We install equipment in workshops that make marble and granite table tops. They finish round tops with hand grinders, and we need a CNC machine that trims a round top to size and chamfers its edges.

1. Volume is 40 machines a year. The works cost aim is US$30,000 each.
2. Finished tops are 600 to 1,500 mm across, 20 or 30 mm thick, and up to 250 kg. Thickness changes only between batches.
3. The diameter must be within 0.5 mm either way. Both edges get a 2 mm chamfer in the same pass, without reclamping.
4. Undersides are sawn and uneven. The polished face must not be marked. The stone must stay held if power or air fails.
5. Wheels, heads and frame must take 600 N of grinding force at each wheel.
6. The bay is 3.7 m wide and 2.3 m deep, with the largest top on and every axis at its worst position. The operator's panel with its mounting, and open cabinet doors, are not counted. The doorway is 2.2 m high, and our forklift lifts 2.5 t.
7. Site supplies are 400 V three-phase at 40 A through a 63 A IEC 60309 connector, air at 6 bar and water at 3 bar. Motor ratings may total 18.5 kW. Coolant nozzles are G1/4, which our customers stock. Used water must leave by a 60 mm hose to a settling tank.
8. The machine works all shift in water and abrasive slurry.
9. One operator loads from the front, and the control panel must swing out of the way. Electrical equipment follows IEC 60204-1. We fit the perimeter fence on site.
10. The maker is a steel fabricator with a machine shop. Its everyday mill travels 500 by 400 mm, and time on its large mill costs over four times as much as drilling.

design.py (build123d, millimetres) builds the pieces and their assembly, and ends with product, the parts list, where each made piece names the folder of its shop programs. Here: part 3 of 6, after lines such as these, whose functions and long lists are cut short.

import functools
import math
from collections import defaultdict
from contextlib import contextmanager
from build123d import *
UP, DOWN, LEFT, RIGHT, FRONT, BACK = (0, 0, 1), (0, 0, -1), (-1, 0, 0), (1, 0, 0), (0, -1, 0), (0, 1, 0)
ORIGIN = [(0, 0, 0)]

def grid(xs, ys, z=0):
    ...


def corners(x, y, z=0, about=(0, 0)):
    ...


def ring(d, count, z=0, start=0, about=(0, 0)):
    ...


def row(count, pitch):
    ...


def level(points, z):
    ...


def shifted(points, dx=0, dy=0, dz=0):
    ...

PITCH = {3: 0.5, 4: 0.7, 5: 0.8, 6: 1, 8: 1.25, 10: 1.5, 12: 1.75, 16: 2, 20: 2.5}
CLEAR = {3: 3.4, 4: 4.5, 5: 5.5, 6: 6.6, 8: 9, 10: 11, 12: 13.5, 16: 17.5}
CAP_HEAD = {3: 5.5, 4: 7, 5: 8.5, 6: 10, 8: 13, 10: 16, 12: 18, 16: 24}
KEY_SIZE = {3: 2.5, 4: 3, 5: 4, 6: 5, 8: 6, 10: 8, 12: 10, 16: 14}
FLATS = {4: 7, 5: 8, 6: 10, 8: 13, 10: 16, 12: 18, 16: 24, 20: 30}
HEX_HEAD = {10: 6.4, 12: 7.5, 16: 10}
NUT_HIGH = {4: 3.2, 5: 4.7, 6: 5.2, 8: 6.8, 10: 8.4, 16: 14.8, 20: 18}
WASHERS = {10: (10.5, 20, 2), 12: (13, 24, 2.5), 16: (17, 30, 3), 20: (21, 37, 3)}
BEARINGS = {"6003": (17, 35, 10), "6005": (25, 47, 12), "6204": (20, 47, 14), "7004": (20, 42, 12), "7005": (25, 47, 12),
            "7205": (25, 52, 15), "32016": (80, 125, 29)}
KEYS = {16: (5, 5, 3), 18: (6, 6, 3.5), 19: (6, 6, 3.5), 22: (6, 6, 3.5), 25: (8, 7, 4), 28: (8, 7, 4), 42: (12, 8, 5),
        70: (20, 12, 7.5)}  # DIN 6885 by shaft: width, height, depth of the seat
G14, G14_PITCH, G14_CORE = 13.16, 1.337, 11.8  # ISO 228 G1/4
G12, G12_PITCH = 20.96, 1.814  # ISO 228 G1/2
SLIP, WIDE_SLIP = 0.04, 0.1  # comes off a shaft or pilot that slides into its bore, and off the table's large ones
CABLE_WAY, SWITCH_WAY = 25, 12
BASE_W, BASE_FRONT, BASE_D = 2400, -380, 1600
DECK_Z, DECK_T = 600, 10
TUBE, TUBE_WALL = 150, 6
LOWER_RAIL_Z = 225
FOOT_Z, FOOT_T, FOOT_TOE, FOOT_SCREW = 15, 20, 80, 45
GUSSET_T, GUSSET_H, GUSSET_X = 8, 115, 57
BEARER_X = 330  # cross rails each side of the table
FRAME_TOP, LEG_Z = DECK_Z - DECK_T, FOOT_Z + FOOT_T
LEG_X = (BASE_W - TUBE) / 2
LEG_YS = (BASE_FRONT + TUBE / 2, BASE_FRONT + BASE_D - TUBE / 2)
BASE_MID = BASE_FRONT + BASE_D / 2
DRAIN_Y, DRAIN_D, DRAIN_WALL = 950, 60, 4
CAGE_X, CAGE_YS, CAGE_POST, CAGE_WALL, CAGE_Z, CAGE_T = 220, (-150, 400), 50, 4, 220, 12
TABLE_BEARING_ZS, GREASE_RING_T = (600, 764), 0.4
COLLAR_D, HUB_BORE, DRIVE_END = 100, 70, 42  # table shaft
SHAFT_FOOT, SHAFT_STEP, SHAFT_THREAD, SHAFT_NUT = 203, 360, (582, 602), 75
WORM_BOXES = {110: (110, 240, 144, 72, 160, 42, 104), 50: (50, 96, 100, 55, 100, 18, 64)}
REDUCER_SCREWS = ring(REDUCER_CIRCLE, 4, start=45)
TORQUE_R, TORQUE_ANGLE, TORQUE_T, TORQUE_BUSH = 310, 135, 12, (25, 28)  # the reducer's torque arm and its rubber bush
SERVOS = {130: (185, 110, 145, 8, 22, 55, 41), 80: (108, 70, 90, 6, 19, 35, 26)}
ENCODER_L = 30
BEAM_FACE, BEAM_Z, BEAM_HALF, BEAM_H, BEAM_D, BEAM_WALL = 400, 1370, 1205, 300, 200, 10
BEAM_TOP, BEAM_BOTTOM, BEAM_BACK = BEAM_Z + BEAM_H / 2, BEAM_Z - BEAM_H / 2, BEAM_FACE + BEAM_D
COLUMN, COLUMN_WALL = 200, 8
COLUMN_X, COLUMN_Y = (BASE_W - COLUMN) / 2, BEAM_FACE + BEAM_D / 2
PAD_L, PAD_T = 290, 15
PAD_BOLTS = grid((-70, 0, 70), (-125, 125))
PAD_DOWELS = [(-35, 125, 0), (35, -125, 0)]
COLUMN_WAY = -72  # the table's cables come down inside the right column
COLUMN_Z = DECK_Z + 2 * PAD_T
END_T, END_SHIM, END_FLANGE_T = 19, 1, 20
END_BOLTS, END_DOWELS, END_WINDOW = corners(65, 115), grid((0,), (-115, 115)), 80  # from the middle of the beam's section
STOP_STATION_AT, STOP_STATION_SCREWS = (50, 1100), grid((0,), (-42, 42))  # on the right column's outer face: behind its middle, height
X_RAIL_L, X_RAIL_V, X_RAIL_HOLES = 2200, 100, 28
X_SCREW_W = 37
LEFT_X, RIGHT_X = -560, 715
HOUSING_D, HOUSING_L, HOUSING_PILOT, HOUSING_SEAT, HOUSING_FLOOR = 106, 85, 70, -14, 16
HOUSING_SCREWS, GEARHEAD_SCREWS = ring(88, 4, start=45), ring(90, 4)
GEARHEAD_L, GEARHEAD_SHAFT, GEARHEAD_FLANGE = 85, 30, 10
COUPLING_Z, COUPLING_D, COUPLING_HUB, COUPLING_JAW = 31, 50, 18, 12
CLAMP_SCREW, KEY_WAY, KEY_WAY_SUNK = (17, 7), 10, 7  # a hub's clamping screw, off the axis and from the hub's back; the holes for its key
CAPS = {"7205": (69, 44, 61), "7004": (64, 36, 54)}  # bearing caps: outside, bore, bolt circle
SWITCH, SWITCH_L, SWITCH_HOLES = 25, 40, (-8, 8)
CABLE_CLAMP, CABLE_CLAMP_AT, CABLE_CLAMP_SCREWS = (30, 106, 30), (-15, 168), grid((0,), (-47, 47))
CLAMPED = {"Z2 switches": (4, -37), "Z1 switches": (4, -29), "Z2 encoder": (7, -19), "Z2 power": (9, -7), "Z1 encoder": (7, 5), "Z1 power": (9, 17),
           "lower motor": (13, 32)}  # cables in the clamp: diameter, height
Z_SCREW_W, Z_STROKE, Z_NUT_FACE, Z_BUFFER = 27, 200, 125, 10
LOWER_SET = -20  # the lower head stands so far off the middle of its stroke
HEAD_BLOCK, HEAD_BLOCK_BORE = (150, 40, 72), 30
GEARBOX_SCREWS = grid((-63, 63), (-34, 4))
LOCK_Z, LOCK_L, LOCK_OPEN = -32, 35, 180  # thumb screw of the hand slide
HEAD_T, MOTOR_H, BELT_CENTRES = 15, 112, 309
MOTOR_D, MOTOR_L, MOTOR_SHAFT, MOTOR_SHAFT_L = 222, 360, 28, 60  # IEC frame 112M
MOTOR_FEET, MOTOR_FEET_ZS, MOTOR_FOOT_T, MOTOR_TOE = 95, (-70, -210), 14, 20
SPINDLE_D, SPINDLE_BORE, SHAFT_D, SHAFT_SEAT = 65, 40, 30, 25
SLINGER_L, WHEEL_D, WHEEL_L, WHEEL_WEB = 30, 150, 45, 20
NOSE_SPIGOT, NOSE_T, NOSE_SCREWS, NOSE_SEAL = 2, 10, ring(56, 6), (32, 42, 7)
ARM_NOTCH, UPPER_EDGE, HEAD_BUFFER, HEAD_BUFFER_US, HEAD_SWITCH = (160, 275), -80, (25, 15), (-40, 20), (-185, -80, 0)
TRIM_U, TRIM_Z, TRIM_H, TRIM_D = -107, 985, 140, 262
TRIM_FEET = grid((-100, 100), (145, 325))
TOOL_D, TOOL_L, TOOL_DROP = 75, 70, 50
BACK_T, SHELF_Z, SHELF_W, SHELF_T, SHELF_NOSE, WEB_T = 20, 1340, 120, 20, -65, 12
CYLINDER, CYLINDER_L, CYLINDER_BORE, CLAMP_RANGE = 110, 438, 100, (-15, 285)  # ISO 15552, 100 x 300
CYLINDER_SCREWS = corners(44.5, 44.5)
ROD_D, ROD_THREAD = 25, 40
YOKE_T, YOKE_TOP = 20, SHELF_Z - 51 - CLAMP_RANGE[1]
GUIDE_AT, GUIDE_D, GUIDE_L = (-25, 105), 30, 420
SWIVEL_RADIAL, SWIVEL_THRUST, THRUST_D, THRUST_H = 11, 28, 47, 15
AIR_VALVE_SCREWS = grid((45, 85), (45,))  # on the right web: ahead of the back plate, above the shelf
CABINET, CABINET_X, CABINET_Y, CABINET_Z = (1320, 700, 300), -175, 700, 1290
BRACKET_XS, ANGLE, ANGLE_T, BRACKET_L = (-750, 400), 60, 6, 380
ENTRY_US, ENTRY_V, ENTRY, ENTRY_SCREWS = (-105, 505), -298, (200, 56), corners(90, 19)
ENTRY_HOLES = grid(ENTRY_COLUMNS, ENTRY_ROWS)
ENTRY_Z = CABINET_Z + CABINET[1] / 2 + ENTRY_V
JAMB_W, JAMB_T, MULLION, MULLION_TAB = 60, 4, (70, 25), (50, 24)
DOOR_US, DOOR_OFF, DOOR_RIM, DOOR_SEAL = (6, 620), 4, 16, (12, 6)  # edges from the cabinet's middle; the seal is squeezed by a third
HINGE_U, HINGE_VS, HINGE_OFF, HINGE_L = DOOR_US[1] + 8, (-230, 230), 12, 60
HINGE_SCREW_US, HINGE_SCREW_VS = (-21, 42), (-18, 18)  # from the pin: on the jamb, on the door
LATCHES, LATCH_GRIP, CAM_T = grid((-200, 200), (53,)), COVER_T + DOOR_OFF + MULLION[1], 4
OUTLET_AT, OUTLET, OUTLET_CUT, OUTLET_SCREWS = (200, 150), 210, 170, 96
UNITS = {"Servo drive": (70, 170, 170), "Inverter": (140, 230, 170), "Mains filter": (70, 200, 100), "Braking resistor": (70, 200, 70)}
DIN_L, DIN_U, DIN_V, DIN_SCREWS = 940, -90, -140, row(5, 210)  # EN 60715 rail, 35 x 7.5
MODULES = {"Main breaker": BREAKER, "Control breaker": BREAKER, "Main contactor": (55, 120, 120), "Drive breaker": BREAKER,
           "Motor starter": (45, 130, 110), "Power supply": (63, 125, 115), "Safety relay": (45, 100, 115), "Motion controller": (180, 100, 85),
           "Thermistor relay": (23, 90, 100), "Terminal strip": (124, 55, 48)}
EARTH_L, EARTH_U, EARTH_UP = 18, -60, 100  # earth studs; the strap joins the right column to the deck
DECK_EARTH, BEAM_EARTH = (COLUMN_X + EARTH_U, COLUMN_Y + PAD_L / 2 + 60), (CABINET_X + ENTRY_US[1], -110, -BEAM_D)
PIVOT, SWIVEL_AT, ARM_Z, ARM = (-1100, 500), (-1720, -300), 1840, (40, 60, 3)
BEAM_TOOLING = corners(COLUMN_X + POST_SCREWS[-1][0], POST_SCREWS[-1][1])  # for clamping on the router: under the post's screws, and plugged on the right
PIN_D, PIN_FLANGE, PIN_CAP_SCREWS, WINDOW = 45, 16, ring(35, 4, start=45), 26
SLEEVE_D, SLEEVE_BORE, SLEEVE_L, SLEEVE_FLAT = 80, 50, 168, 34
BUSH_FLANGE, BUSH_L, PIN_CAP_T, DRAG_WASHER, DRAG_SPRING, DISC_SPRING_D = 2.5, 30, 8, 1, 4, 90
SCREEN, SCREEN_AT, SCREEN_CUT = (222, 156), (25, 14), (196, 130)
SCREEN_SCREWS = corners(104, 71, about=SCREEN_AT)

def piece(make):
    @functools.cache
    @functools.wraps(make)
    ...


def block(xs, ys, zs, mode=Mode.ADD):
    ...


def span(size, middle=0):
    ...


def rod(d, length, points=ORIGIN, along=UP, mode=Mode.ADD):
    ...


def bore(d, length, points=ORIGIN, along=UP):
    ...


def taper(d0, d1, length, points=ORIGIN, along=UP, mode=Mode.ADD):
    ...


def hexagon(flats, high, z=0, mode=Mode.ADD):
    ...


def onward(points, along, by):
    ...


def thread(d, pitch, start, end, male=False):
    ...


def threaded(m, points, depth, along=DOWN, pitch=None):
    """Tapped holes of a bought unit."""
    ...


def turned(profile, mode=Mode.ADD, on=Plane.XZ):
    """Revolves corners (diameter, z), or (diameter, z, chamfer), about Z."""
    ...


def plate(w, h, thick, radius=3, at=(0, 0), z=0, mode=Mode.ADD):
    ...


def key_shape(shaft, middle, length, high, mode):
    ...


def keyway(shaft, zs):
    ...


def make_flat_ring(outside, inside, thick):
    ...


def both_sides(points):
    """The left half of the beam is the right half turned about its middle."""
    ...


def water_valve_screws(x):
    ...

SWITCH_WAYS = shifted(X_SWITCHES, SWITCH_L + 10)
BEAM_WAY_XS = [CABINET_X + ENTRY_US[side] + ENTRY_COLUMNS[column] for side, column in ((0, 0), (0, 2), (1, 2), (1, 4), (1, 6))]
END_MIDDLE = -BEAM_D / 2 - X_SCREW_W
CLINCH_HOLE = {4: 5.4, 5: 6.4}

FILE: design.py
# ======== Bought units, drawn to their catalogue sizes
@piece
def make_cap_screw(m, length):
    with BuildPart() as p:
        turned([(0, -length), (m, -length, min(0.12 * m, 0.6)), (m, 0), (CAP_HEAD[m], 0), (CAP_HEAD[m], m, m / 10), (0, m)])
        hexagon(KEY_SIZE[m], m, 0.45 * m, Mode.SUBTRACT)
    return p.part


@piece
def make_button_screw(m, length):
    with BuildPart() as p:
        turned([(0, -length), (m, -length, 0.12 * m), (m, 0), (1.9 * m, 0), (1.9 * m, 0.08 * m), (1.55 * m, 0.33 * m), (0.8 * m, 0.55 * m), (0, 0.55 * m)])
        hexagon(0.6 * m, m, 0.2 * m, Mode.SUBTRACT)
    return p.part


@piece
def make_flat_screw(m, length):
    with BuildPart() as p:
        turned([(0, -length), (m, -length, 0.1 * m), (m, -0.62 * m), (2.24 * m, 0), (0, 0)])
        hexagon(0.65 * m, m, -0.4 * m, Mode.SUBTRACT)
    return p.part


@piece
def make_hex_bolt(m, length):
    with BuildPart() as p:
        turned([(0, -length), (m, -length, 0.6), (m, 0), (0, 0)])
        hexagon(FLATS[m], HEX_HEAD[m])
    return p.part


@piece
def make_set_screw(m, length):
    with BuildPart() as p:
        turned([(0, -length), (m, -length, 0.14 * m), (m, 0, 0.08 * m), (0, 0)])
        hexagon(m / 2, m, -0.6 * m, Mode.SUBTRACT)
    return p.part


@piece
def make_nut(m, high=None):
    with BuildPart() as p:
        hexagon(FLATS[m], high or NUT_HIGH[m])
        bore(m, high or NUT_HIGH[m])
    return p.part


def make_washer(m):
    hole, outside, thick = WASHERS[m]
    return make_flat_ring(outside, hole, thick)


@piece
def make_clinch_nut(m):
    with BuildPart() as p:
        outside = {4: 7.9, 5: 8.7}[m]
        turned([(m, -0.9), (CLINCH_HOLE[m], -0.9), (CLINCH_HOLE[m], 0), (outside, 0), (outside, 2), (m, 2)])
    return p.part


@piece
def make_dowel(d, length):
    with BuildPart() as p:
        turned([(0, 0), (d, 0, d / 10), (d, length, d / 10), (0, length)])
    return p.part


@piece
def make_key(shaft, length):  # as it lies in its shaft
    with BuildPart() as p:
        key_shape(shaft, 0, length, KEYS[shaft][1], Mode.ADD)
    return p.part


@piece
def make_locknut(m, pitch, outside, high):
    with BuildPart() as p:
        turned([(m, 0), (outside - 5, 0), (outside, 1.5), (outside, high, 0.5), (m, high)])
        with PolarLocations(outside / 2, 4):
            Box(4, 5, 3 * high, mode=Mode.SUBTRACT)
        thread(m, pitch, (0, 0, 0), (0, 0, high))
    return p.part


def raceway(code, play=0):
    inside, outside, wide = BEARINGS[code]
    lip, track = inside + 0.32 * (outside - inside) + play, inside + 0.42 * (outside - inside) + play
    return [(lip, 0.3 * wide), (track, 0.45 * wide), (track, 0.55 * wide), (lip, 0.7 * wide)]


@piece
def make_inner_ring(code):
    inside, _, wide = BEARINGS[code]
    race = raceway(code)
    with BuildPart() as p:
        turned([(inside, 0), (race[0][0], 0), *race, (race[0][0], wide), (inside, wide)])
    return p.part


@piece
def make_outer_ring(code):  # with its rolling elements and seals
    inside, outside, wide = BEARINGS[code]
    race, land = raceway(code, 0.1), inside + 0.75 * (outside - inside)
    with BuildPart() as p:
        turned([(outside, 0, 0.3), (outside, wide, 0.3), (land, wide), (land, wide - 0.4), (race[0][0], wide - 0.4), *race[::-1], (race[0][0], 0.4), (land, 0.4), (land, 0)])
    return p.part


@piece
def make_thrust_washer(shaft):
    with BuildPart() as p:
        turned([(25, 10), (THRUST_D, 10), (THRUST_D, THRUST_H), (25, THRUST_H)] if shaft else
               [(27, 0), (THRUST_D, 0), (THRUST_D, 5), (43, 5), (43, 10), (29, 10), (29, 5), (27, 5)])
    return p.part


@piece
def make_shaft_seal():  # its lips as they lie on the shaft
    with BuildPart() as p:
        turned([(125, 0), (125, 12), (COLLAR_D, 12), (COLLAR_D, 10), (106, 8), (COLLAR_D, 3), (104, 1), (110, 9), (120, 9), (120, 0)])
    return p.part


@piece
def make_nose_seal():  # its lips as they lie on the sleeve
    shaft, seat, wide = NOSE_SEAL
    with BuildPart() as p:
        turned([(seat, 0), (seat, wide), (seat - 2.5, wide), (seat - 2.5, 2), (shaft + 4, 2), (shaft + 2, wide - 0.8), (shaft, wide - 2), (shaft + 2.5, 2),
                (shaft, 1), (shaft, 0)])
    return p.part


@piece
def make_o_ring(inside, cord):
    with BuildPart() as p:
        Torus((inside + cord) / 2, cord / 2)
    return p.part


@piece
def make_torque_bush():  # rubber bonded between two steel sleeves; from its middle
    outside, long = TORQUE_BUSH
    with BuildPart() as p:
        turned([(10.2, -long / 2), (16, -long / 2), (16, -9), (outside + 0.05, -10, 0.5), (outside + 0.05, 10, 0.5), (16, 9), (16, long / 2), (10.2, long / 2)])
    return p.part


@piece
def make_blanking_plug():
    with BuildPart() as p:
        turned([(0, -8), (KEY_WAY + 0.4, -8, 0.6), (KEY_WAY + 0.4, 0), (15, 0), (15, 2, 0.8), (0, 2)])
    return p.part


@piece
def make_head_buffer():
    d, high = HEAD_BUFFER
    with BuildPart() as p:
        turned([(0, -10), (6, -10, 0.6), (6, 0), (d, 0), (d, high, 1.5), (0, high)])
        thread(6, PITCH[6], (0, 0, 0), (0, 0, -10), True)
    return p.part

@piece
def make_cable_clamp():  # its two halves are drawn as one
    long, high, deep = CABLE_CLAMP
    with BuildPart() as p:
        plate(long, high, deep)
        for d, v in CLAMPED.values():
            bore(d + 0.5, long, [(-long / 2, v, deep / 2)], RIGHT)
        bore(CLEAR[5], deep, CABLE_CLAMP_SCREWS)
    return p.part


DRAW_TUBE_L = BEAM_BOTTOM + BEAM_WALL + 10 - (FRAME_TOP - 10)


@piece
def make_grease_ring():  # from the bearing's face; its rim runs on the outer ring
    t = GREASE_RING_T
    with BuildPart() as p:
        turned([(SHAFT_NUT + 0.1, 0), (106, 0), (110, -1.2), (118, -1.2), (120, -0.05), (121, -0.05), (118.5, -1.2 - t), (109.8, -1.2 - t), (105.8, -t), (SHAFT_NUT + 0.1, -t)])
    return p.part


@piece
def make_v_ring():  # drawn into the stud that stretches it and the face that bends its lip
    with BuildPart() as p:
        turned([(44.4, 2.5), (47, 2.5), (52, -0.7), (56, -0.7), (56, 0.8), (52, 3), (55, 3.5), (54, 7), (44.4, 7)])
    return p.part


@piece
def make_cable_bush(hole):
    with BuildPart() as p:
        turned([(hole - 4, 1.5), (hole + 5, 1.5, 0.5), (hole + 5, 0), (hole + 0.4, 0), (hole + 0.4, -8, 0.6), (hole - 4, -8)])
    return p.part


@piece
def make_earth_stud(screwed):
    with BuildPart() as p:
        rod(6, EARTH_L)
        hexagon(FLATS[6], 13)
        rod(12, 2.6, [(0, 0, NUT_HIGH[6])])  # toothed washer and ring lug between its nuts
        if screwed:
            rod(6, 8, along=DOWN)
            thread(6, PITCH[6], (0, 0, 0), (0, 0, -8), True)
        else:
            rod(25, 1.5)  # its foot stays bare
    return p.part


@piece
def make_thumb_screw():
    with BuildPart() as p:
        turned([(0, -LOCK_L), (8, -LOCK_L, 0.9), (8, 0), (16, 0), (16, 12), (30, 12, 0.6), (30, 18, 0.6), (0, 18)])
        thread(8, PITCH[8], (0, 0, 0), (0, 0, -LOCK_L), True)
    return p.part


@piece
def make_pivot_bush():
    with BuildPart() as p:
        turned([(PIN_D, -BUSH_FLANGE), (58, -BUSH_FLANGE), (58, 0), (SLEEVE_BORE + 0.08, 0), (SLEEVE_BORE + 0.08, BUSH_L, 0.5), (PIN_D, BUSH_L)])
    return p.part


@piece
def make_disc_spring():  # at its fitted height
    bore_d, thick = PIN_D + 1, 2.5
    with BuildPart() as p:
        turned([(bore_d, 0), (bore_d + 2, 0), (DISC_SPRING_D, DRAG_SPRING - thick), (DISC_SPRING_D, DRAG_SPRING), (DISC_SPRING_D - 2, DRAG_SPRING), (bore_d, thick)])
    return p.part


def servo_screws(frame, z=0):
    return ring(SERVOS[frame][2], 4, z, 45)


def servo_rotor(frame, play=0):
    long, _, _, _, shaft, *_ = SERVOS[frame]
    return [(0, -long + 8 - play), (shaft + play, -long + 8 - play), (shaft + play, -long + 30 - play), (frame / 2 + play, -long + 30 - play),
            (frame / 2 + play, -25 + play), (shaft + play, -25 + play)]


@piece
def make_servo(frame):  # from its flange, the shaft along +Z, the sockets toward +Y
    long, spigot, _, m, shaft, _, relief = SERVOS[frame]
    with BuildPart() as p:
        with BuildSketch(Plane.XY.offset(-long)) as s:
            Rectangle(frame - 2, frame - 2)
            chamfer(s.vertices(), relief - 1)
        extrude(amount=long)
        plate(frame, frame, frame / 10, 8, z=-frame / 10)
        rod(spigot - SLIP, 3)
        rod(frame / 5, 16, [(0, frame / 2 - 2, -0.45 * long), (0, frame / 2 - 2, 18 - long)], BACK)  # power and encoder sockets
        bore(CLEAR[m], frame / 10, servo_screws(frame), DOWN)
        turned([*servo_rotor(frame, 0.1), (shaft + 0.1, 3), (0, 3)], Mode.SUBTRACT)
    return p.part


@piece
def make_servo_shaft(frame):
    _, _, _, _, shaft, out, _ = SERVOS[frame]
    with BuildPart() as p:
        turned([*servo_rotor(frame), (shaft, out, 0.5), (0, out)])
        key_shape(shaft, out / 2 + 4, out - 16, KEYS[shaft][1], Mode.ADD)
    return p.part


@piece
def make_encoder(frame):
    with BuildPart() as p:
        rod(0.85 * frame, ENCODER_L, along=DOWN)
        fillet(p.edges().sort_by(Axis.Z)[0], frame / 12)
    return p.part


def worm_wheel(size, play=0):
    centres, _, high, mid, _, shaft, _ = WORM_BOXES[size]
    hub, rim, low = shaft + 14 + play, 2 * centres - 25 + play, 16 * (size == 50) + 2
    return [(hub, low - 3 * play), (hub, mid - 12 - play), (rim, mid - 12 - play), (rim, mid + 12 + play), (hub, mid + 12 + play), (hub, high)]


def worm_shaft(size, play=0):
    reach = WORM_BOXES[size][4]
    return [(0, -50 - play), (24 + play, -50 - play), (24 + play, reach - 60 - play), (34 + play, reach - 60 - play),
            (34 + play, reach - 40 - play), (46 + play, reach - 40 - play), (46 + play, reach - 28 + play), (34 + play, reach - 28 + play),
            (34 + play, reach - 5), (0, reach - 5)]


def worm_plane(size):
    centres, _, _, mid, *_ = WORM_BOXES[size]
    return Plane((0, centres, mid), x_dir=FRONT, z_dir=LEFT)


@piece
def make_worm_case(size):  # on its seat, the output along Z, the motor toward -X
    centres, case, high, mid, reach, shaft, tube = WORM_BOXES[size]
    axis = worm_plane(size)
    with BuildPart() as p:
        turned([(0, 0), (case, 0), (case, high - 14, 5), (0.7 * case, high - 14), (0.7 * case, high, 2), (0, high)])
        rod(tube, 2 * reach - 54, [(reach - 40, centres, mid)], LEFT)
        block((-reach, 14 - reach), span(130, centres), span(130, mid))  # IEC servo flange 130
        with Locations(*[(x, centres, mid) for x in row(3, case / 4)]):
            Box(5, tube + 8, tube + 8)  # cooling ribs
        if size == 50:
            block(span(HEAD_BLOCK[0]), (Z_SCREW_W - HEAD_BLOCK[2], Z_SCREW_W), (0, 10))
            bore(CLEAR[6], 10, GEARBOX_SCREWS)
            bore(CAPS["7004"][0] + 0.4, 14)
        else:
            threaded(10, REDUCER_SCREWS, 20, UP)
        bore(shaft + (8 if size == 50 else 14.1), high)
        turned([(0, worm_wheel(size, 0.1)[0][1]), *worm_wheel(size, 0.1), (0, high)], Mode.SUBTRACT)
        if size == 50:
            turned([(0, high + 1), (38, high + 1), (38, high), (48, high), (46, high + 5, 2), (0, high + 5)])  # cover of the hollow shaft
        turned(worm_shaft(size, 0.1), Mode.SUBTRACT, Plane(axis.origin, x_dir=axis.x_dir, z_dir=-axis.y_dir))
        bore(SERVOS[130][1], 5, [(-reach, centres, mid)], RIGHT)
        threaded(8, [(-reach, centres + y, mid + z) for y, z, _ in servo_screws(130)], 14, RIGHT)
    return p.part


@piece
def make_worm_wheel(size):
    _, _, high, _, _, shaft, _ = WORM_BOXES[size]
    with BuildPart() as p:
        turned([(shaft, worm_wheel(size)[0][1], 0.5), *worm_wheel(size), (shaft, high, 0.5)])
        keyway(shaft, (0, high))
    return p.part


@piece
def make_worm(size):  # along Z, toward its motor
    reach = WORM_BOXES[size][4]
    with BuildPart() as p:
        turned(worm_shaft(size))
        bore(SERVOS[130][4], 57, [(0, 0, reach)], DOWN)
        keyway(SERVOS[130][4], (reach - 57, reach))
    return p.part


def gearhead_output(play=0):
    return [(20 + play, 12 - play), (56 + play, 12 - play), (56 + play, 42 + play)]


@piece
def make_gearhead():  # from its output flange, the motor toward +Z
    with BuildPart() as p:
        turned([(0, -3), (HOUSING_PILOT - SLIP, -3, 0.5), (HOUSING_PILOT - SLIP, 0), (HOUSING_D - 2, 0), (HOUSING_D - 2, GEARHEAD_FLANGE, 1), (78, GEARHEAD_FLANGE),
                (78, GEARHEAD_L), (0, GEARHEAD_L)])
        plate(80, 80, 18, 8, z=GEARHEAD_L - 18)
        turned([(0, -3), (20.1, -3), *gearhead_output(0.1), (46.1, 42.1), (46.1, 55.1), (36.1, 55.1), (36.1, GEARHEAD_L - 4),
                (SERVOS[80][1], GEARHEAD_L - 4), (SERVOS[80][1], GEARHEAD_L), (0, GEARHEAD_L)], Mode.SUBTRACT)
        bore(CLEAR[6], GEARHEAD_FLANGE, GEARHEAD_SCREWS)
        threaded(6, servo_screws(80, GEARHEAD_L), 14)
    return p.part


@piece
def make_gearhead_output():
    with BuildPart() as p:
        turned([(0, -GEARHEAD_SHAFT), (20, -GEARHEAD_SHAFT, 0.5), *gearhead_output(), (12.4, 42), (12.4, 24), (0, 24)])
    return p.part


@piece
def make_gearhead_sun():
    with BuildPart() as p:
        turned([(0, 25), (12, 25), (12, 42.2), (46, 42.2), (46, 55), (36, 55), (36, GEARHEAD_L - 5), (0, GEARHEAD_L - 5)])
        bore(SERVOS[80][4], 37, [(0, 0, GEARHEAD_L)], DOWN)
        keyway(SERVOS[80][4], (GEARHEAD_L - 37, GEARHEAD_L))
    return p.part


def jaws(count, start, z):
    for k in range(count):
        with BuildSketch(Plane.XZ.rotated((0, 0, start + 360 * k / count))) as s:
            with Locations((12, z)):
                Rectangle(COUPLING_D / 2 - 12, COUPLING_JAW, align=Align.MIN)
        revolve(s.sketch, Axis.Z, 30)


@piece
def make_coupling_hub():
    with BuildPart() as p:
        rod(COUPLING_D, COUPLING_HUB)
        jaws(3, 15, COUPLING_HUB)
        bore(20, COUPLING_HUB)
        block(span(1.5), (0, COUPLING_D), (0, COUPLING_HUB - 4), Mode.SUBTRACT)  # clamping slit
        bore(10.5, COUPLING_D, [(7, *CLAMP_SCREW)], RIGHT)
        rod(CAP_HEAD[6], 6, [(7, *CLAMP_SCREW)], RIGHT)  # its screw
        bore(KEY_SIZE[6], 4, [(9, *CLAMP_SCREW)], RIGHT)
    return p.part


@piece
def make_coupling_spider():
    with BuildPart() as p:
        rod(24, COUPLING_JAW)
        jaws(6, -15, 0)
        bore(21, COUPLING_JAW)
    return p.part


def motor_rotor(long, shaft, play=0):
    return [(0, 40 - long - play), (shaft + play, 40 - long - play), (shaft + play, 120 - long - play), (100 + play, 120 - long - play),
            (100 + play, -60 + play), (shaft + play, -60 + play)]


def gland(point, along):
    rod(28, 22, [point], along)
    bore(15, 12, onward([point], along, 10), along)


def cooling_fins(core, tip, zs, angles):
    with Locations(*[Rot(0, 0, a) * Pos((core + tip) / 4 - 1, 0, sum(zs) / 2) for a in angles]):
        Box((tip - core) / 2 + 2, 4, abs(zs[1] - zs[0]))


@piece
def make_edge_motor(side):  # from the shaft's shoulder, the feet toward -Y, the terminal box toward that side of X
    core, cover = MOTOR_D - 30, 100 - MOTOR_L
    with BuildPart() as p:
        rod(MOTOR_D, 100, [(0, 0, -MOTOR_L)])
        fillet(p.edges().sort_by(Axis.Z)[0], 40)
        turned([(0, cover), (core, cover), (core, -34), (core + 16, -34), (core + 16, -20, 3), (130, -12), (120, -1), (0, -1)])
        cooling_fins(core, MOTOR_D, (cover + 2, -38), range(-10, 191, 10))
        for way in (-1, 1):
            block((way * 50, way * (MOTOR_FEET + MOTOR_TOE)), (-MOTOR_H, MOTOR_FOOT_T - MOTOR_H), (MOTOR_FEET_ZS[0] + 25, MOTOR_FEET_ZS[1] - 25))
            block((way * 50, way * 68), (MOTOR_FOOT_T - MOTOR_H, -60), (MOTOR_FEET_ZS[0] + 25, MOTOR_FEET_ZS[1] - 25))
        with BuildSketch(Plane((side * 90, 0, -140), x_dir=UP, z_dir=(side, 0, 0))):
            RectangleRounded(125, 100, 12)
        extrude(amount=72)
        with BuildSketch(Plane((side * 162, 0, -140), x_dir=UP, z_dir=(side, 0, 0))):
            RectangleRounded(132, 107, 14)
        extrude(amount=20, taper=8)
        gland((side * 135, 0, -202), DOWN)
        rod(9, 3, [(side * 182, y, -140 + z) for y, z, _ in corners(41, 53)], (side, 0, 0))  # screws of the terminal box's lid
        for a in (45, 135, 225, 315):
            out = Vector(1, 0).rotate(Axis.Z, a)
            rod(9, 4, [tuple(out * (MOTOR_D / 2 - 1) + (0, 0, cover - 10))], tuple(out))  # screws of the fan's cowl
        bore(12, MOTOR_FOOT_T, [(x, -MOTOR_H, z) for x in span(2 * MOTOR_FEET) for z in MOTOR_FEET_ZS], BACK)
        with Locations((0, 0, -MOTOR_L)):
            with GridLocations(18, 18, 6, 6):
                Box(11, 11, 8, mode=Mode.SUBTRACT)  # fan grille
        turned([*motor_rotor(MOTOR_L, 34, 0.1), (34.1, 0), (0, 0)], Mode.SUBTRACT)
    return p.part


@piece
def make_edge_motor_shaft():
    with BuildPart() as p:
        turned([*motor_rotor(MOTOR_L, 34), (34, 0), (MOTOR_SHAFT - SLIP, 0), (MOTOR_SHAFT - SLIP, MOTOR_SHAFT_L, 0.5), (0, MOTOR_SHAFT_L)])
        key_shape(MOTOR_SHAFT, MOTOR_SHAFT_L / 2, 45, KEYS[MOTOR_SHAFT][1], Mode.ADD)
        threaded(10, [(0, 0, MOTOR_SHAFT_L)], 22)
    return p.part


@piece
def make_trim_motor():  # from its nose, upright, the feet toward +Y
    core, (low, high) = TRIM_D - 34, (TRIM_FEET[0][1], TRIM_FEET[1][1])
    with BuildPart() as p:
        turned([(0, 0), (70, 0, 4), (96, 30), (170, 85), (core + 10, 105, 4), (core + 10, 120), (core, 120), (core, 325), (core + 12, 325),
                (core + 12, 397), (122, 397), (118, 468), (0, 468)])
        rims = p.edges().filter_by(GeomType.CIRCLE).group_by(Axis.Z)
        fillet(rims[-1], 14)
        fillet(p.edges().filter_by(GeomType.CIRCLE).filter_by_position(Axis.Z, 396, 398).sort_by(SortBy.RADIUS)[-1], 30)
        cooling_fins(core, TRIM_D, (124, 321), range(165, 376, 15))
        for way in (-1, 1):
            block((way * 55, way * 120), (TRIM_H - MOTOR_FOOT_T, TRIM_H), (low - 20, high + 20))
            block((way * 55, way * 74), (80, TRIM_H - MOTOR_FOOT_T), (low - 20, high + 20))
        with BuildSketch(Plane((105, 0, 199), x_dir=UP, z_dir=RIGHT)):
            RectangleRounded(130, 100, 12)
        extrude(amount=85)
        with BuildSketch(Plane((184, 0, 199), x_dir=UP, z_dir=RIGHT)):
            RectangleRounded(136, 106, 14)
        extrude(amount=8)  # lid of the terminal box
        rod(9, 3, [(192, y, 199 + z) for y, z, _ in corners(42, 57)], RIGHT)
        for a in (45, 135, 225, 315):
            out = Vector(1, 0).rotate(Axis.Z, a)
            rod(9, 4, [tuple(out * (core / 2 + 5) + (0, 0, 338))], tuple(out))  # screws of the fan's cowl
        gland((160, 0, 264), UP)
        bore(12, MOTOR_FOOT_T, [(u, TRIM_H, v) for u, v, _ in TRIM_FEET], FRONT)
        turned([(0, 0), (40.1, 0), (40.1, 129.9), (110.1, 129.9), (110.1, 310.1), (40.1, 310.1), (40.1, 380.1), (0, 380.1)], Mode.SUBTRACT)
    return p.part


@piece
def make_trim_shaft():
    with BuildPart() as p:
        turned([(0, -TOOL_DROP - 20), (G12, -TOOL_DROP - 20, 1), (G12, -TOOL_DROP), (40, -TOOL_DROP, 1), (40, 130), (110, 130), (110, 310), (40, 310), (40, 380), (0, 380)])
        with Locations(*[(x, 0, -25) for x in span(56)]):
            Box(20, 40, 16, mode=Mode.SUBTRACT)  # spanner flats
        thread(G12, G12_PITCH, (0, 0, -TOOL_DROP), (0, 0, -TOOL_DROP - 20), True)
    return p.part


@piece
def make_trim_wheel():  # segmented diamond drum
    with BuildPart() as p:
        turned([(0, 0), (44, 0, 1), (44, -22), (TOOL_D, -26), (TOOL_D, -TOOL_L, 2), (0, -TOOL_L)])
        with PolarLocations(TOOL_D / 2, 12):
            with Locations((0, 0, -TOOL_L / 2)):
                Box(8, 3, TOOL_L + 2, mode=Mode.SUBTRACT)
        threaded(G12, ORIGIN, 24, pitch=G12_PITCH)
    return p.part


@piece
def make_edge_wheel():  # its 45 degree cone chamfers the slab
    with BuildPart() as p:
        turned([(SHAFT_SEAT, 0, 0.5), (WHEEL_D, 0, 1), (WHEEL_D, 10), (WHEEL_D - 2 * (WHEEL_L - 10), WHEEL_L), (60, WHEEL_L), (60, WHEEL_WEB), (SHAFT_SEAT, WHEEL_WEB)])
    return p.part


NOZZLE_L = 26


def hose_line(path):
    return Edge.make_spline([Vector(0, 0, 14), *map(Vector, path)], tangents=[Vector(UP), (Vector(path[-1]) - Vector(path[-2])).normalized()])


@piece
def make_coolant_hose(path):  # jointed hose from its G1/4 port, with a nozzle
    line = hose_line(path)
    beads = round(line.length / 14)
    joints = [Plane(line @ (k / beads), z_dir=line % (k / beads)).location * Rot(0, 0, 40 * k) for k in range(beads + 1)]
    centres = [Vector(0, 0, -14), *[place.position for place in joints], line @ 1 + (line % 1) * (NOZZLE_L + 5)]
    with BuildPart() as p:
        rod(G14, 9, along=DOWN)
        hexagon(17, 9)
        with Locations(*joints):
            Sphere(10)
        taper(15, 8, NOZZLE_L, [tuple(line @ 1)], tuple(line % 1))
        with Locations(*joints):
            Sphere(6, mode=Mode.SUBTRACT)
        for a, b in zip(centres, centres[1:]):
            bore(6, (b - a).length - 8, [tuple(a + (b - a).normalized() * 4)], tuple(b - a))
        thread(G14, G14_PITCH, (0, 0, 0), (0, 0, -9), True)
    return p.part


HOSES = {"Lower front hose": ((5, -20, 80), (25, -45, 190), (75, -62, 270), (135, -45, 240), (155, -20, 185)),
         "Lower rear hose": ((20, -25, 40), (70, -50, 55), (130, -48, 60), (180, -20, 60), (195, 8, 60)),
         "Upper front hose": ((10, -4, 80), (20, -28, 155), (-5, -110, 175), (5, -150, 175), (40, -158, 168)),
         "Upper side hose": ((14, 6, 65), (55, 5, 140), (110, -10, 170), (108, -55, 178), (90, -103, 172)),
         "Trim side hose": ((-8, -30, 55), (-45, -68, 110), (-90, -75, 170), (-160, -68, 185), (-200, -60, 172)),
         "Trim front hose": ((0, -10, 60), (-50, -25, 160), (-85, -60, 198), (-85, -130, 198), (-110, -205, 200), (-145, -200, 190))}


@piece
def make_hose_tail():
    with BuildPart() as p:
        turned([(7, -10), (G14, -10, 0.5), (G14, 6), (11, 6), (11, 16), (13, 17), (11, 23), (13, 24), (10, 32), (7, 32)])
        hexagon(17, 6)
        bore(7, 6)
        thread(G14, G14_PITCH, (0, 0, 0), (0, 0, -10), True)
    return p.part


CAP_L, PISTON_L, ELBOW = 46, 46, (CYLINDER / 2 + 8, 20)
# On the cylinder's back: reed switches for the pad down and the pad up, and a pressure switch on the clamping side
CYLINDER_SENSORS = [(0, CYLINDER / 2 + 8, CAP_L + 38), (0, CYLINDER / 2 + 8, CYLINDER_L - CAP_L - 23), (-10, CYLINDER / 2 + 18, CYLINDER_L - CAP_L / 2)]


@piece
def make_cylinder():  # from its front cap, upright
    with BuildPart() as p:
        plate(CYLINDER, CYLINDER, CAP_L, 10)
        plate(CYLINDER, CYLINDER, CAP_L, 10, z=CYLINDER_L - CAP_L)
        rod(CYLINDER_BORE + 6, CYLINDER_L)
        rod(10, CYLINDER_L + 6, CYLINDER_SCREWS)  # tie rods
        rod(18, 6, level(CYLINDER_SCREWS, CYLINDER_L))
        rod(30, 22, [(0, 0, CYLINDER_L)])
        taper(55, 45, 38, along=DOWN)
        rod(22, 16, [(CYLINDER / 2, 0, CAP_L / 2)], RIGHT)  # G1/2 push-in fittings; the lower is an elbow, which keeps its tube out of the trimming head's way
        rod(14, ELBOW[1], [(ELBOW[0], 0, CAP_L / 2)], BACK)
        rod(22, 16, [(20, CYLINDER / 2, CYLINDER_L - CAP_L / 2)], BACK)
        for x, y, z in CYLINDER_SENSORS[:2]:
            block(span(12, x), (CYLINDER_BORE / 2 + 1, y), span(30, z))
        rod(26, 18, CYLINDER_SENSORS[2:], FRONT)
        bore(CYLINDER_BORE, CYLINDER_L - 2 * CAP_L, [(0, 0, CAP_L)])
        bore(ROD_D + 0.1, CAP_L + 38, [(0, 0, CAP_L)], DOWN)
        threaded(10, CYLINDER_SCREWS, 18, UP)
    return p.part


@piece
def make_piston_rod():  # from the rod's shoulder
    piston = SHELF_Z + CAP_L - CLAMP_RANGE[0] - YOKE_TOP
    with BuildPart() as p:
        turned([(0, -ROD_THREAD), (20, -ROD_THREAD, 1), (20, 0), (ROD_D, 0), (ROD_D, piston), (CYLINDER_BORE - 0.1, piston),
                (CYLINDER_BORE - 0.1, piston + PISTON_L), (0, piston + PISTON_L)])
        thread(20, 1.5, (0, 0, 0), (0, 0, -ROD_THREAD), True)
    return p.part


@piece
def make_linear_bush():
    with BuildPart() as p:
        plate(58, 58, 10, 6)
        rod(45, 64)
        bore(GUIDE_D + 0.06, 64)
        bore(CLEAR[6], 10, ring(60, 4, start=45))
    return p.part


@piece
def make_limit_switch():
    with BuildPart() as p:
        plate(SWITCH_L, SWITCH, SWITCH, 2)
        bore(CLEAR[4], SWITCH, grid(SWITCH_HOLES, (0,)))
    return p.part


@piece
def make_air_valve():
    with BuildPart() as p:
        block((-35, 35), span(34), (0, 22))
        block((-80, -35), span(26), (0, 22))  # both solenoids
        rod(14, 12, [(x, 17, 11) for x in (-9, 9)], BACK)
        rod(14, 12, [(0, -17, 11)], FRONT)
        bore(CLEAR[4], 22, grid(span(AIR_VALVE_SCREWS[1][0] - AIR_VALVE_SCREWS[0][0]), (0,)))
    return p.part


@piece
def make_water_valve():
    with BuildPart() as p:
        plate(76, 36, 4)
        block(span(40), span(36), (4, 40))
        rod(24, 76, [(0, -38, 22)], BACK)
        rod(34, 38, [(0, 0, 40)])  # coil
        block(span(14), (-34, -22), (30, 46))  # flow switch
        bore(CLEAR[5], 4, water_valve_screws(0))
    return p.part


@piece
def make_regulator():
    with BuildPart() as p:
        plate(130, 40, 4)
        block(span(70), span(54), (4, 74))
        rod(50, 120, [(0, -27, 39)], FRONT)  # filter bowl
        rod(42, 55, [(0, 27, 39)], BACK)
        rod(42, 20, [(0, 0, 74)])  # gauge
        block((35, 47), span(44), (14, 64))  # shut-off valve, which vents the machine and takes a padlock
        rod(10, 36, [(41, 0, 62)])
        block((35, 47), span(50), (96, 106))
        bore(CLEAR[6], 4, grid(span(110), (0,)))
    return p.part


@piece
def make_oil_pump():
    with BuildPart() as p:
        plate(130, 40, 4)
        plate(90, 70, 106, 8, z=4)
        plate(110, 130, 100, 12, (0, -100), 8)  # tank
        bore(CLEAR[6], 4, grid(span(110), (0,)))
    return p.part


@piece
def make_panel_unit(name):
    wide, high, deep = UNITS[name]
    with BuildPart() as p:
        plate(wide, high + 30, 3)
        plate(wide, high, deep)
        block(span(wide - 24), (high / 2 - 50, high / 2 - 20), (deep - 2, deep), Mode.SUBTRACT)  # display or label
        block(span(wide - 30), (10 - high / 2, 50 - high / 2), (deep, deep + 12))  # terminals
        with Locations((0, high / 2, deep / 2)):
            with GridLocations(8, 1, (wide - 16) // 8, 1):
                Box(3, 6, deep - 50, mode=Mode.SUBTRACT)  # vents
        bore(CLEAR[5], 3, grid((0,), span(high + 16)))
    return p.part


@piece
def make_din_rail():
    half = [(13.5, 0), (13.5, 6.5), (17.5, 6.5), (17.5, 7.5), (12.5, 7.5), (12.5, 1)]
    with BuildPart() as p:
        with BuildSketch(Plane.YZ):
            Polygon(*half, *[(-y, z) for y, z in half[::-1]], align=None)
        extrude(amount=DIN_L / 2, both=True)
        bore(CLEAR[5], 1, grid(DIN_SCREWS, (0,)))
    return p.part


@piece
def make_module(name):  # its foot clips round the rail's lips
    wide, high, deep = MODULES[name]
    with BuildPart() as p:
        block(span(wide), span(high), (3, 0.7 * deep))
        block(span(wide), span(0.55 * high), (0.7 * deep, deep))
        half = [(17.8, 3), (16.9, 5.5), (16.9, 6.5), (17.5, 6.5), (17.5, 22), (16, 22), (16, 7.5)]
        with BuildSketch(Plane.YZ):
            Polygon(*half, *[(-y, z) for y, z in half[::-1]], align=None)
            with Locations(*[(y, 12.5) for y in span(40)]):
                Rectangle(2, 19)
        extrude(amount=wide, both=True, mode=Mode.SUBTRACT)
        bore(6, 6, grid(row(max(wide // 16, 1), 15), span(0.78 * high), 0.7 * deep), DOWN)  # screw terminals
    return p.part


@piece
def make_cable_entry():
    with BuildPart() as p:
        plate(*ENTRY, 10, 5)
        bore(14, 10, ENTRY_HOLES)
        bore(CLEAR[4], 10, ENTRY_SCREWS)
    return p.part


@piece
def make_fan():
    with BuildPart() as p:
        plate(120, 120, 38, 6)
        bore(114, 34, [(0, 0, 4)])
        rod(46, 38)
        with Locations((0, 0, 2)):
            with GridLocations(8, 1, 11, 1):
                Box(4, 70, 4, mode=Mode.SUBTRACT)  # finger guard
        rod(46, 4)
        with PolarLocations(37, 7):
            with Locations(Pos(0, 0, 20) * Rot(35, 0, 0)):
                Box(34, 30, 2)
        threaded(4, corners(52.5, 52.5), 12, UP)
    return p.part


@piece
def make_outlet_filter():  # louvres over a filter mat; the mat is left out
    with BuildPart() as p:
        plate(OUTLET, OUTLET, 8, 8)
        plate(OUTLET_CUT - 1, OUTLET_CUT - 1, 20, z=-20)
        plate(OUTLET_CUT - 7, OUTLET_CUT - 7, 20, z=-20, mode=Mode.SUBTRACT)
        with Locations(*[Pos(v, 0, 4) * Rot(0, -45, 0) for v in row(13, 11)]):
            Box(4, OUTLET_CUT - 14, 20, mode=Mode.SUBTRACT)
        bore(CLEAR[4], 8, corners(OUTLET_SCREWS, OUTLET_SCREWS))
    return p.part


@piece
def make_door_seal():  # from the door's inner face, drawn at its free thickness
    (wide, thick), high, us = DOOR_SEAL, CABINET[1] - 8, (MULLION_TAB[1] / 2 + 1, DOOR_US[1] - 5)
    with BuildPart() as p:
        plate(high, us[1] - us[0], thick, wide + 2, (0, sum(us) / 2), -thick)
        plate(high - 2 * wide, us[1] - us[0] - 2 * wide, thick, 2, (0, sum(us) / 2), -thick, Mode.SUBTRACT)
    return p.part


@piece
def make_hinge_leaf(moving):  # about its pin, the door toward +X, the outside toward +Y; the leaves meet at 180 degrees
    half, knuckle = HINGE_L / 2, HINGE_L / 4
    with BuildPart() as p:
        if moving:
            block((7, HINGE_SCREW_US[1] + 8), (-6, 0), span(HINGE_L))
            block((0, 7), (-6, 0), span(2 * knuckle - 0.4))
            rod(12, 2 * knuckle - 0.4, [(0, 0, 0.2 - knuckle)])
            bore(6.1, HINGE_L, [(0, 0, -half)])
        else:
            block((HINGE_SCREW_US[0] - 9, -7), (-HINGE_OFF, 6 - HINGE_OFF), span(HINGE_L))
            for z in (-half, knuckle):
                block((-13, 0), (-HINGE_OFF, 0), (z, z + knuckle))
                rod(12, knuckle, [(0, 0, z)])
            rod(6, HINGE_L, [(0, 0, -half)])
        bore(CLEAR[5], HINGE_OFF, [(HINGE_SCREW_US[moving], 0, v) for v in HINGE_SCREW_VS], FRONT)
    return p.part


def latch_sector(radius, zs, angle, mode=Mode.ADD):
    with BuildSketch(Plane.XZ) as s:
        with Locations((0, zs[0])):
            Rectangle(radius, zs[1] - zs[0], align=Align.MIN)
    revolve(s.sketch, Axis.Z, angle, mode=mode)


@piece
def make_latch_body():  # from the door's outer face
    with BuildPart() as p:
        turned([(12.1, -24), (22, -24), (22, 0), (29, 0), (29, 6, 1.5), (17.1, 6), (17.1, 1), (12.1, 1)])
        latch_sector(8.6, (-6.1, -1.9), 120, Mode.SUBTRACT)  # the quarter turn of the insert's lug
        thread(22, 1, (0, 0, 0), (0, 0, -14), True)
    return p.part


@piece
def make_latch_insert():
    with BuildPart() as p:
        turned([(0, -LATCH_GRIP), (16, -LATCH_GRIP), (16, -24.1), (12, -24.1), (12, 1), (17, 1), (17, 6), (0, 6)])
        latch_sector(8.5, (-6, -2), 30)
        block(span(8), span(8), (0.5 - LATCH_GRIP - CAM_T, -LATCH_GRIP))
        block(span(2.5), span(12), (3, 6), Mode.SUBTRACT)  # for the cabinet key
        threaded(5, [(0, 0, 0.5 - LATCH_GRIP - CAM_T)], 10, UP)
    return p.part


@piece
def make_latch_cam():
    with BuildPart() as p:
        plate(39, 18, CAM_T, 5, (10.5, 0))
        with BuildSketch(Plane.YZ.offset(10)):  # ramps, which draw the door onto its seal
            with BuildLine():
                Polyline((2, CAM_T), (9, CAM_T - 2.5), (9, CAM_T), close=True)
            make_face()
            mirror(about=Plane.YZ)
        extrude(amount=20, mode=Mode.SUBTRACT)
        block(span(8.1), span(8.1), (0, CAM_T), Mode.SUBTRACT)
    return p.part


@piece
def make_stop_station():
    with BuildPart() as p:
        plate(64, 100, 4, 6)
        plate(64, 64, 42, 6)
        turned([(0, 42), (20, 42), (20, 50), (42, 50), (42, 58), (28, 64), (0, 65)])
        bore(CLEAR[5], 4, STOP_STATION_SCREWS)
    return p.part


@piece
def make_mains_inlet():
    with BuildPart() as p:
        plate(100, 100, 6, 8)
        turned([(0, -30), (58, -30), (58, 6), (72, 6), (72, 70, 2), (64, 70), (64, 16), (0, 16)])
        rod(8, 40, ring(36, 5, 16))
        bore(CLEAR[4], 6, corners(42, 42))
    return p.part


@piece
def make_control(kind):  # 22 mm panel unit, from the panel's face
    with BuildPart() as p:
        rod(22, 48, along=DOWN)
        if kind == "isolator":
            plate(66, 66, 8, 6)
            rod(50, 12)
            block(span(56), span(14), (12, 36))
        elif kind == "meter":
            plate(68, 30, 12)
        else:
            turned([(0, 0), (29, 0), (29, 8, 1.5), (23, 8), (23, 10, 0.5), (0, 10)])
        if kind == "stop":
            turned([(0, 10), (20, 10), (20, 18), (42, 18), (42, 26), (28, 32), (0, 33)])
        if kind == "selector":
            block(span(7), span(24), (10, 24))
        if kind == "joystick":
            block(span(62), span(14), (0, 3))
            block(span(14), span(62), (0, 3))
            turned([(0, 10), (18, 10), (8, 26), (8, 44), (18, 50), (18, 62, 4), (0, 62)])
        thread(22, 1, (0, 0, 0), (0, 0, -14), True)
    return p.part


@piece
def make_control_nut():
    with BuildPart() as p:
        hexagon(27, 6)
        threaded(22, ORIGIN, 6, UP, 1)
    return p.part


@piece
def make_touch_panel():
    with BuildPart() as p:
        plate(*SCREEN, 7, 6)
        plate(SCREEN_CUT[0] - 2, SCREEN_CUT[1] - 2, 34, z=-34)
        plate(176, 104, 2, 1, z=5, mode=Mode.SUBTRACT)
        threaded(3, shifted(SCREEN_SCREWS, -SCREEN_AT[0], -SCREEN_AT[1]), 5.5, UP)
    return p.part


@piece
def make_touch_glass():
    with BuildPart() as p:
        plate(176, 104, 1.5, 1)
    return p.part


# ======== Where each copy sits, in the order of assembly
PLACES, BODIES, JOINS, STEPS = defaultdict(list), defaultdict(list), [], [[]]
JOINTS, COUPLES, DRIVES, STOPS, SLINGS, TOOLS, FLOWS, EARTHS = [], [], [], [], [], [], [], {}
WORLD = Location()


def at(point, z=UP, x=None):
    return Plane(point, x_dir=x, z_dir=z).location


def facing(x, y, z):
    """X to the right, Y up, Z toward the operator."""
    return at((x, y, z), FRONT, RIGHT)


def spot(frame, point=(0, 0, 0)):
    return [round(v, 3) for v in (frame * Pos(point)).position]


def toward(frame, way):
    return [round(b - a, 3) for a, b in zip(spot(frame), spot(frame, way))]


def note_step(copies, frame, way, travel):
    if isinstance(way, str):
        STEPS[-1].append({"put": copies, "in_place": way})
    elif isinstance(way, list):
        STEPS[-1].append({"put": copies, "path": [toward(frame, move) for move in way]})
    else:
        STEPS[-1].append({"put": copies, "from": toward(frame, way), "travel": travel} if way else {"put": copies})


def put_unit(members, frame=WORLD, way=None, travel=60):
    """Copies (piece, body, place in the frame) that go in together."""
    copies = []
    for name, body, place in members:
        PLACES[name].append(frame * place)
        copies.append(f"{name}-{len(PLACES[name])}")
        BODIES[body].append(copies[-1])
    note_step(copies, frame, way, travel)
    return copies


def put(name, body, frame=WORLD, places=WORLD, way=None, travel=60, **joins):
    """One copy or several; weld=, press=, glue=, snap= or clamp= names what each is joined to."""
    copies = put_unit([(name, body, place) for place in (places if isinstance(places, list) else [places])], frame, way, travel)
    for how, others in joins.items():
        JOINS.extend([copy, other, how] for copy in copies for other in ([others] if isinstance(others, str) else others))
    return copies if isinstance(places, list) else copies[0]


def fasten(name, body, frame, points, out=UP, way=None, **joins):
    length = name.rpartition("x")[2]
    return put(name, body, frame, [at(p, out) for p in points], way or out, int(length) + 5 if length.isdigit() else 30, **joins)


@contextmanager
def group(name, frame=WORLD, way=UP, travel=100):
    STEPS.append([])
    yield
    steps = STEPS.pop()
    STEPS[-1].append({"group": name, "steps": steps})
    note_step(["@" + name], frame, way, travel)


def joint(name, kind, on, moves, frame, axis=UP, **more):
    JOINTS.append({"name": name, "type": kind, "on": on, "moves": moves, "at": spot(frame), "axis": toward(frame, axis), **more})


def bearing(code, turning, standing, frame, z, way, shaft, housing, travel=60):
    """A ring is pressed on or into its seat, if one is named."""
    inner, outer = put_unit([(f"Inner ring {code}", turning, Pos(0, 0, z)), (f"Outer ring {code}", standing, Pos(0, 0, z))], frame, way, travel)
    JOINS.extend([ring_, seat, "press"] for ring_, seat in ((inner, shaft), (outer, housing)) if seat)
    return inner, outer


def fit_servo(name, size, body, turning, frame, flange, out, sockets, key):
    """The motor comes in along its shaft; gives its case and its rotor."""
    shaft_way = tuple(-Vector(out))
    case = at(flange, shaft_way, Vector(sockets).cross(Vector(shaft_way)))
    copies = put_unit([(name, body, case), (name + " shaft", turning, at(flange, shaft_way, key)),
                       (name + " encoder", body, case * Pos(0, 0, -SERVOS[size][0]))], frame, out, 70)
    fasten({130: "Cap screw M8x25", 80: "Cap screw M6x20"}[size], body, frame * case, servo_screws(size, -size / 10), DOWN)
    return copies[:2]


def worm_drive(axis, size, servo, body, output, frame, ratio):
    """Worm gearbox with its servo; gives the motor's pair."""
    name, (centres, _, _, mid, reach, *_) = {110: "Table reducer", 50: "Z gearbox"}[size], WORM_BOXES[size]
    _, wheel, worm = put_unit([(name, body, WORLD), (name + " wheel", output, WORLD), (name + " worm", f"{axis} rotor", worm_plane(size).location)], frame)
    joint(f"{axis} motor", "hinge", body, f"{axis} rotor", frame * Pos(-reach, centres, mid), LEFT)
    COUPLES.append({"follows": f"{axis} motor", "drive": output, "ratio": ratio, "between": [worm, wheel], "unit": True})
    return fit_servo(servo, 130, body, f"{axis} rotor", frame, (-reach, centres, mid), LEFT, UP if size == 110 else BACK, FRONT)


def fit_earth(frame, point, out, body="frame", **joins):
    """A stud, welded to sheet or screwed into plate; gives the end of its lead, and the way that this comes."""
    fasten("Welded earth stud" if joins else "Earth stud", body, frame, [point], out, **joins)
    return tuple(spot(frame * at(point, out), (0, 0, EARTH_L))), tuple(-v for v in toward(frame, out))


def fit_bushes(hole, frame, points, out, wall):
    fasten(f"Cable bush {hole}", "frame", frame, points, out, press=wall)


def fit_dowels(name, body, frame, points, z, holder, way=UP):
    """Pressed into one piece, from the height z up; the piece that they locate slides over them."""
    put(name, body, frame, [Pos(p) for p in level(points, z)], way, 50, press=holder)

def fit_base():
    """Welded with fillet seams, and painted as one."""
    legs = {}
    for y, turn in zip(LEG_YS, (0, 180)):
        for x in (-LEG_X, 0, LEG_X):
            frame = Pos(x, y, 0) * Rot(0, 0, turn)
            foot = put("Foot plate", "frame", frame, Pos(0, 0, FOOT_Z), UP)
            legs[x, y] = put("Leg", "frame", frame, Pos(0, 0, LEG_Z), UP, weld=foot)
            put("Foot gusset", "frame", frame, [at((u + GUSSET_T / 2, -TUBE / 2, LEG_Z), LEFT, FRONT) for u in span(2 * GUSSET_X)], FRONT, 120,
                weld=[foot, legs[x, y]])
    for z in (LOWER_RAIL_Z, FRAME_TOP - TUBE / 2):
        rails = {(x, y): put("Long rail", "frame", WORLD, at((x + TUBE / 2, y, z), RIGHT, BACK), UP, 500, weld=[legs[x, y], legs[x + LEG_X, y]])
                 for y in LEG_YS for x in (-LEG_X, 0)}
        sides = [put("Cross rail", "frame", WORLD, at((x, BASE_FRONT + TUBE, z), BACK, LEFT), UP, 500, weld=[legs[x, y] for y in LEG_YS])
                 for x in (-LEG_X, LEG_X)]
    sides += [put("Cross rail", "frame", WORLD, at((x, BASE_FRONT + TUBE, z), BACK, LEFT), UP, 200, weld=[rails[bay, y] for y in LEG_YS])
              for x, bay in ((-BEARER_X, -LEG_X), (BEARER_X, 0))]
    deck = put("Deck", "frame", WORLD, Pos(0, 0, FRAME_TOP), UP, weld=[*rails.values(), *sides])
    put("Drain stub", "frame", WORLD, at((0, DRAIN_Y, FRAME_TOP), DOWN), DOWN, weld=deck)
    posts = put("Cage post", "frame", WORLD, [Pos(p) for p in grid(span(2 * CAGE_X), CAGE_YS, CAGE_Z)], DOWN, weld=deck)
    put("Cage floor", "frame", WORLD, Pos(0, 0, CAGE_Z - CAGE_T), DOWN, weld=posts)
    pads = [put("Column pad", "frame", frame, Pos(0, 0, DECK_Z), UP, weld=deck) for frame in COLUMNS]
    EARTHS["deck"] = fit_earth(WORLD, (*DECK_EARTH, DECK_Z), UP)
    return deck, pads


COLUMNS = [Pos(-COLUMN_X, COLUMN_Y, 0) * Rot(0, 0, 180), Pos(COLUMN_X, COLUMN_Y, 0)]
BEAM = facing(0, BEAM_FACE, BEAM_Z)
HALVES = {"x1": BEAM * Rot(0, 0, 180), "x2": BEAM}
CARRIAGES = {"x1": ("left carriage", LEFT_X), "x2": ("right carriage", RIGHT_X)}
# Over the large platen, a carriage has the inner end of its stroke only with its tool drawn back
DRAWN_BACK = {"x1": {"z1": -Z_STROKE / 2 - LOWER_SET}, "x2": {"z3": Z_STROKE / 2}}
STOP_STATION = at((COLUMN_X + COLUMN / 2, COLUMN_Y + STOP_STATION_AT[0], STOP_STATION_AT[1]), RIGHT, BACK)
FEET = [(x, y, 0) for x in (-LEG_X, 0, LEG_X) for y in span(BASE_D + 2 * FOOT_SCREW, BASE_MID)]


def screw_frame(axis, x):
    """On a beam screw: Z outward, X ahead."""
    return HALVES[axis] * at((x, 0, X_SCREW_W), RIGHT, UP)


def fit_portal(pads):
    """The beam is welded first, and its strips are milled and tapped while it lies on its back; then it gets its brackets and columns."""
    for frame, pad in zip(COLUMNS, pads):
        fit_dowels("Dowel 10x30", "frame", frame, PAD_DOWELS, DECK_Z, pad)
    with group("portal"):
        with group("beam"):
            beam = put("Beam", "frame", BEAM)
            put("Rail strip", "frame", BEAM, [Pos(0, v, 0) for v in span(2 * X_RAIL_V)], UP, weld=beam)
            flanges = {axis: put("End flange", "frame", screw_frame(axis, BEAM_HALF), Pos(END_MIDDLE, 0, -END_FLANGE_T), UP, weld=beam) for axis in HALVES}
        put("Centre pad", "frame", BEAM, WORLD, UP, weld=beam)
        put("Cabinet bracket", "frame", WORLD, [at((x, BEAM_BACK, CABINET_Z), BACK, RIGHT) for x in BRACKET_XS], BACK, weld=beam)
        for name, frame in zip(("Left column", "Right column"), COLUMNS):
            column = put(name, "frame", WORLD, Pos(frame.position) * Pos(0, 0, COLUMN_Z), DOWN, weld=beam)
            foot = put("Column flange", "frame", frame, Pos(0, 0, DECK_Z + PAD_T), DOWN, weld=column)
        put("Draw tube", "frame", COLUMNS[1], Pos(COLUMN_WAY, 0, FRAME_TOP - 10), DOWN, DRAW_TUBE_L, glue=[beam, foot])
    EARTHS["column"] = fit_earth(WORLD, (COLUMN_X + EARTH_U, BEAM_BACK, COLUMN_Z + EARTH_UP), BACK)
    EARTHS["beam"] = fit_earth(BEAM, BEAM_EARTH, DOWN)
    fit_bushes(CABLE_WAY, WORLD, [(x, BEAM_BACK, ENTRY_Z) for x in BEAM_WAY_XS], BACK, beam)
    fit_bushes(CABLE_WAY, WORLD, [(*PIVOT, BEAM_TOP)], UP, beam)
    fit_bushes(SWITCH_WAY, BEAM, both_sides(SWITCH_WAYS), UP, beam)
    fasten("Blanking plug", "frame", WORLD, [(x, COLUMN_Y + v, BEAM_TOP) for x, v, _ in BEAM_TOOLING if x > 0], press=beam)
    for axis in HALVES:
        end, face = screw_frame(axis, BEAM_HALF), END_SHIM + END_T
        put("End shim", "frame", end, Pos(END_MIDDLE, 0, 0), UP)
        plate_ = put("End plate", "frame", end, Pos(0, 0, END_SHIM), UP)
        fasten("Washer M12", "frame", end, shifted(END_BOLTS, END_MIDDLE, 0, face))
        fasten("Cap screw M12x40", "frame", end, shifted(END_BOLTS, END_MIDDLE, 0, face + WASHERS[12][2]))
        fit_bushes(CABLE_WAY, end, [(END_MIDDLE, 0, face)], UP, plate_)
    for frame in COLUMNS:
        fasten("Washer M12", "frame", frame, level(PAD_BOLTS, COLUMN_Z))
        fasten("Hex bolt M12x30", "frame", frame, level(PAD_BOLTS, COLUMN_Z + WASHERS[12][2]))
    put("Levelling foot", "frame", WORLD, [Pos(p) for p in FEET], DOWN, 80)
    fasten("Nut M20", "frame", WORLD, level(FEET, LEG_Z))
    return flanges
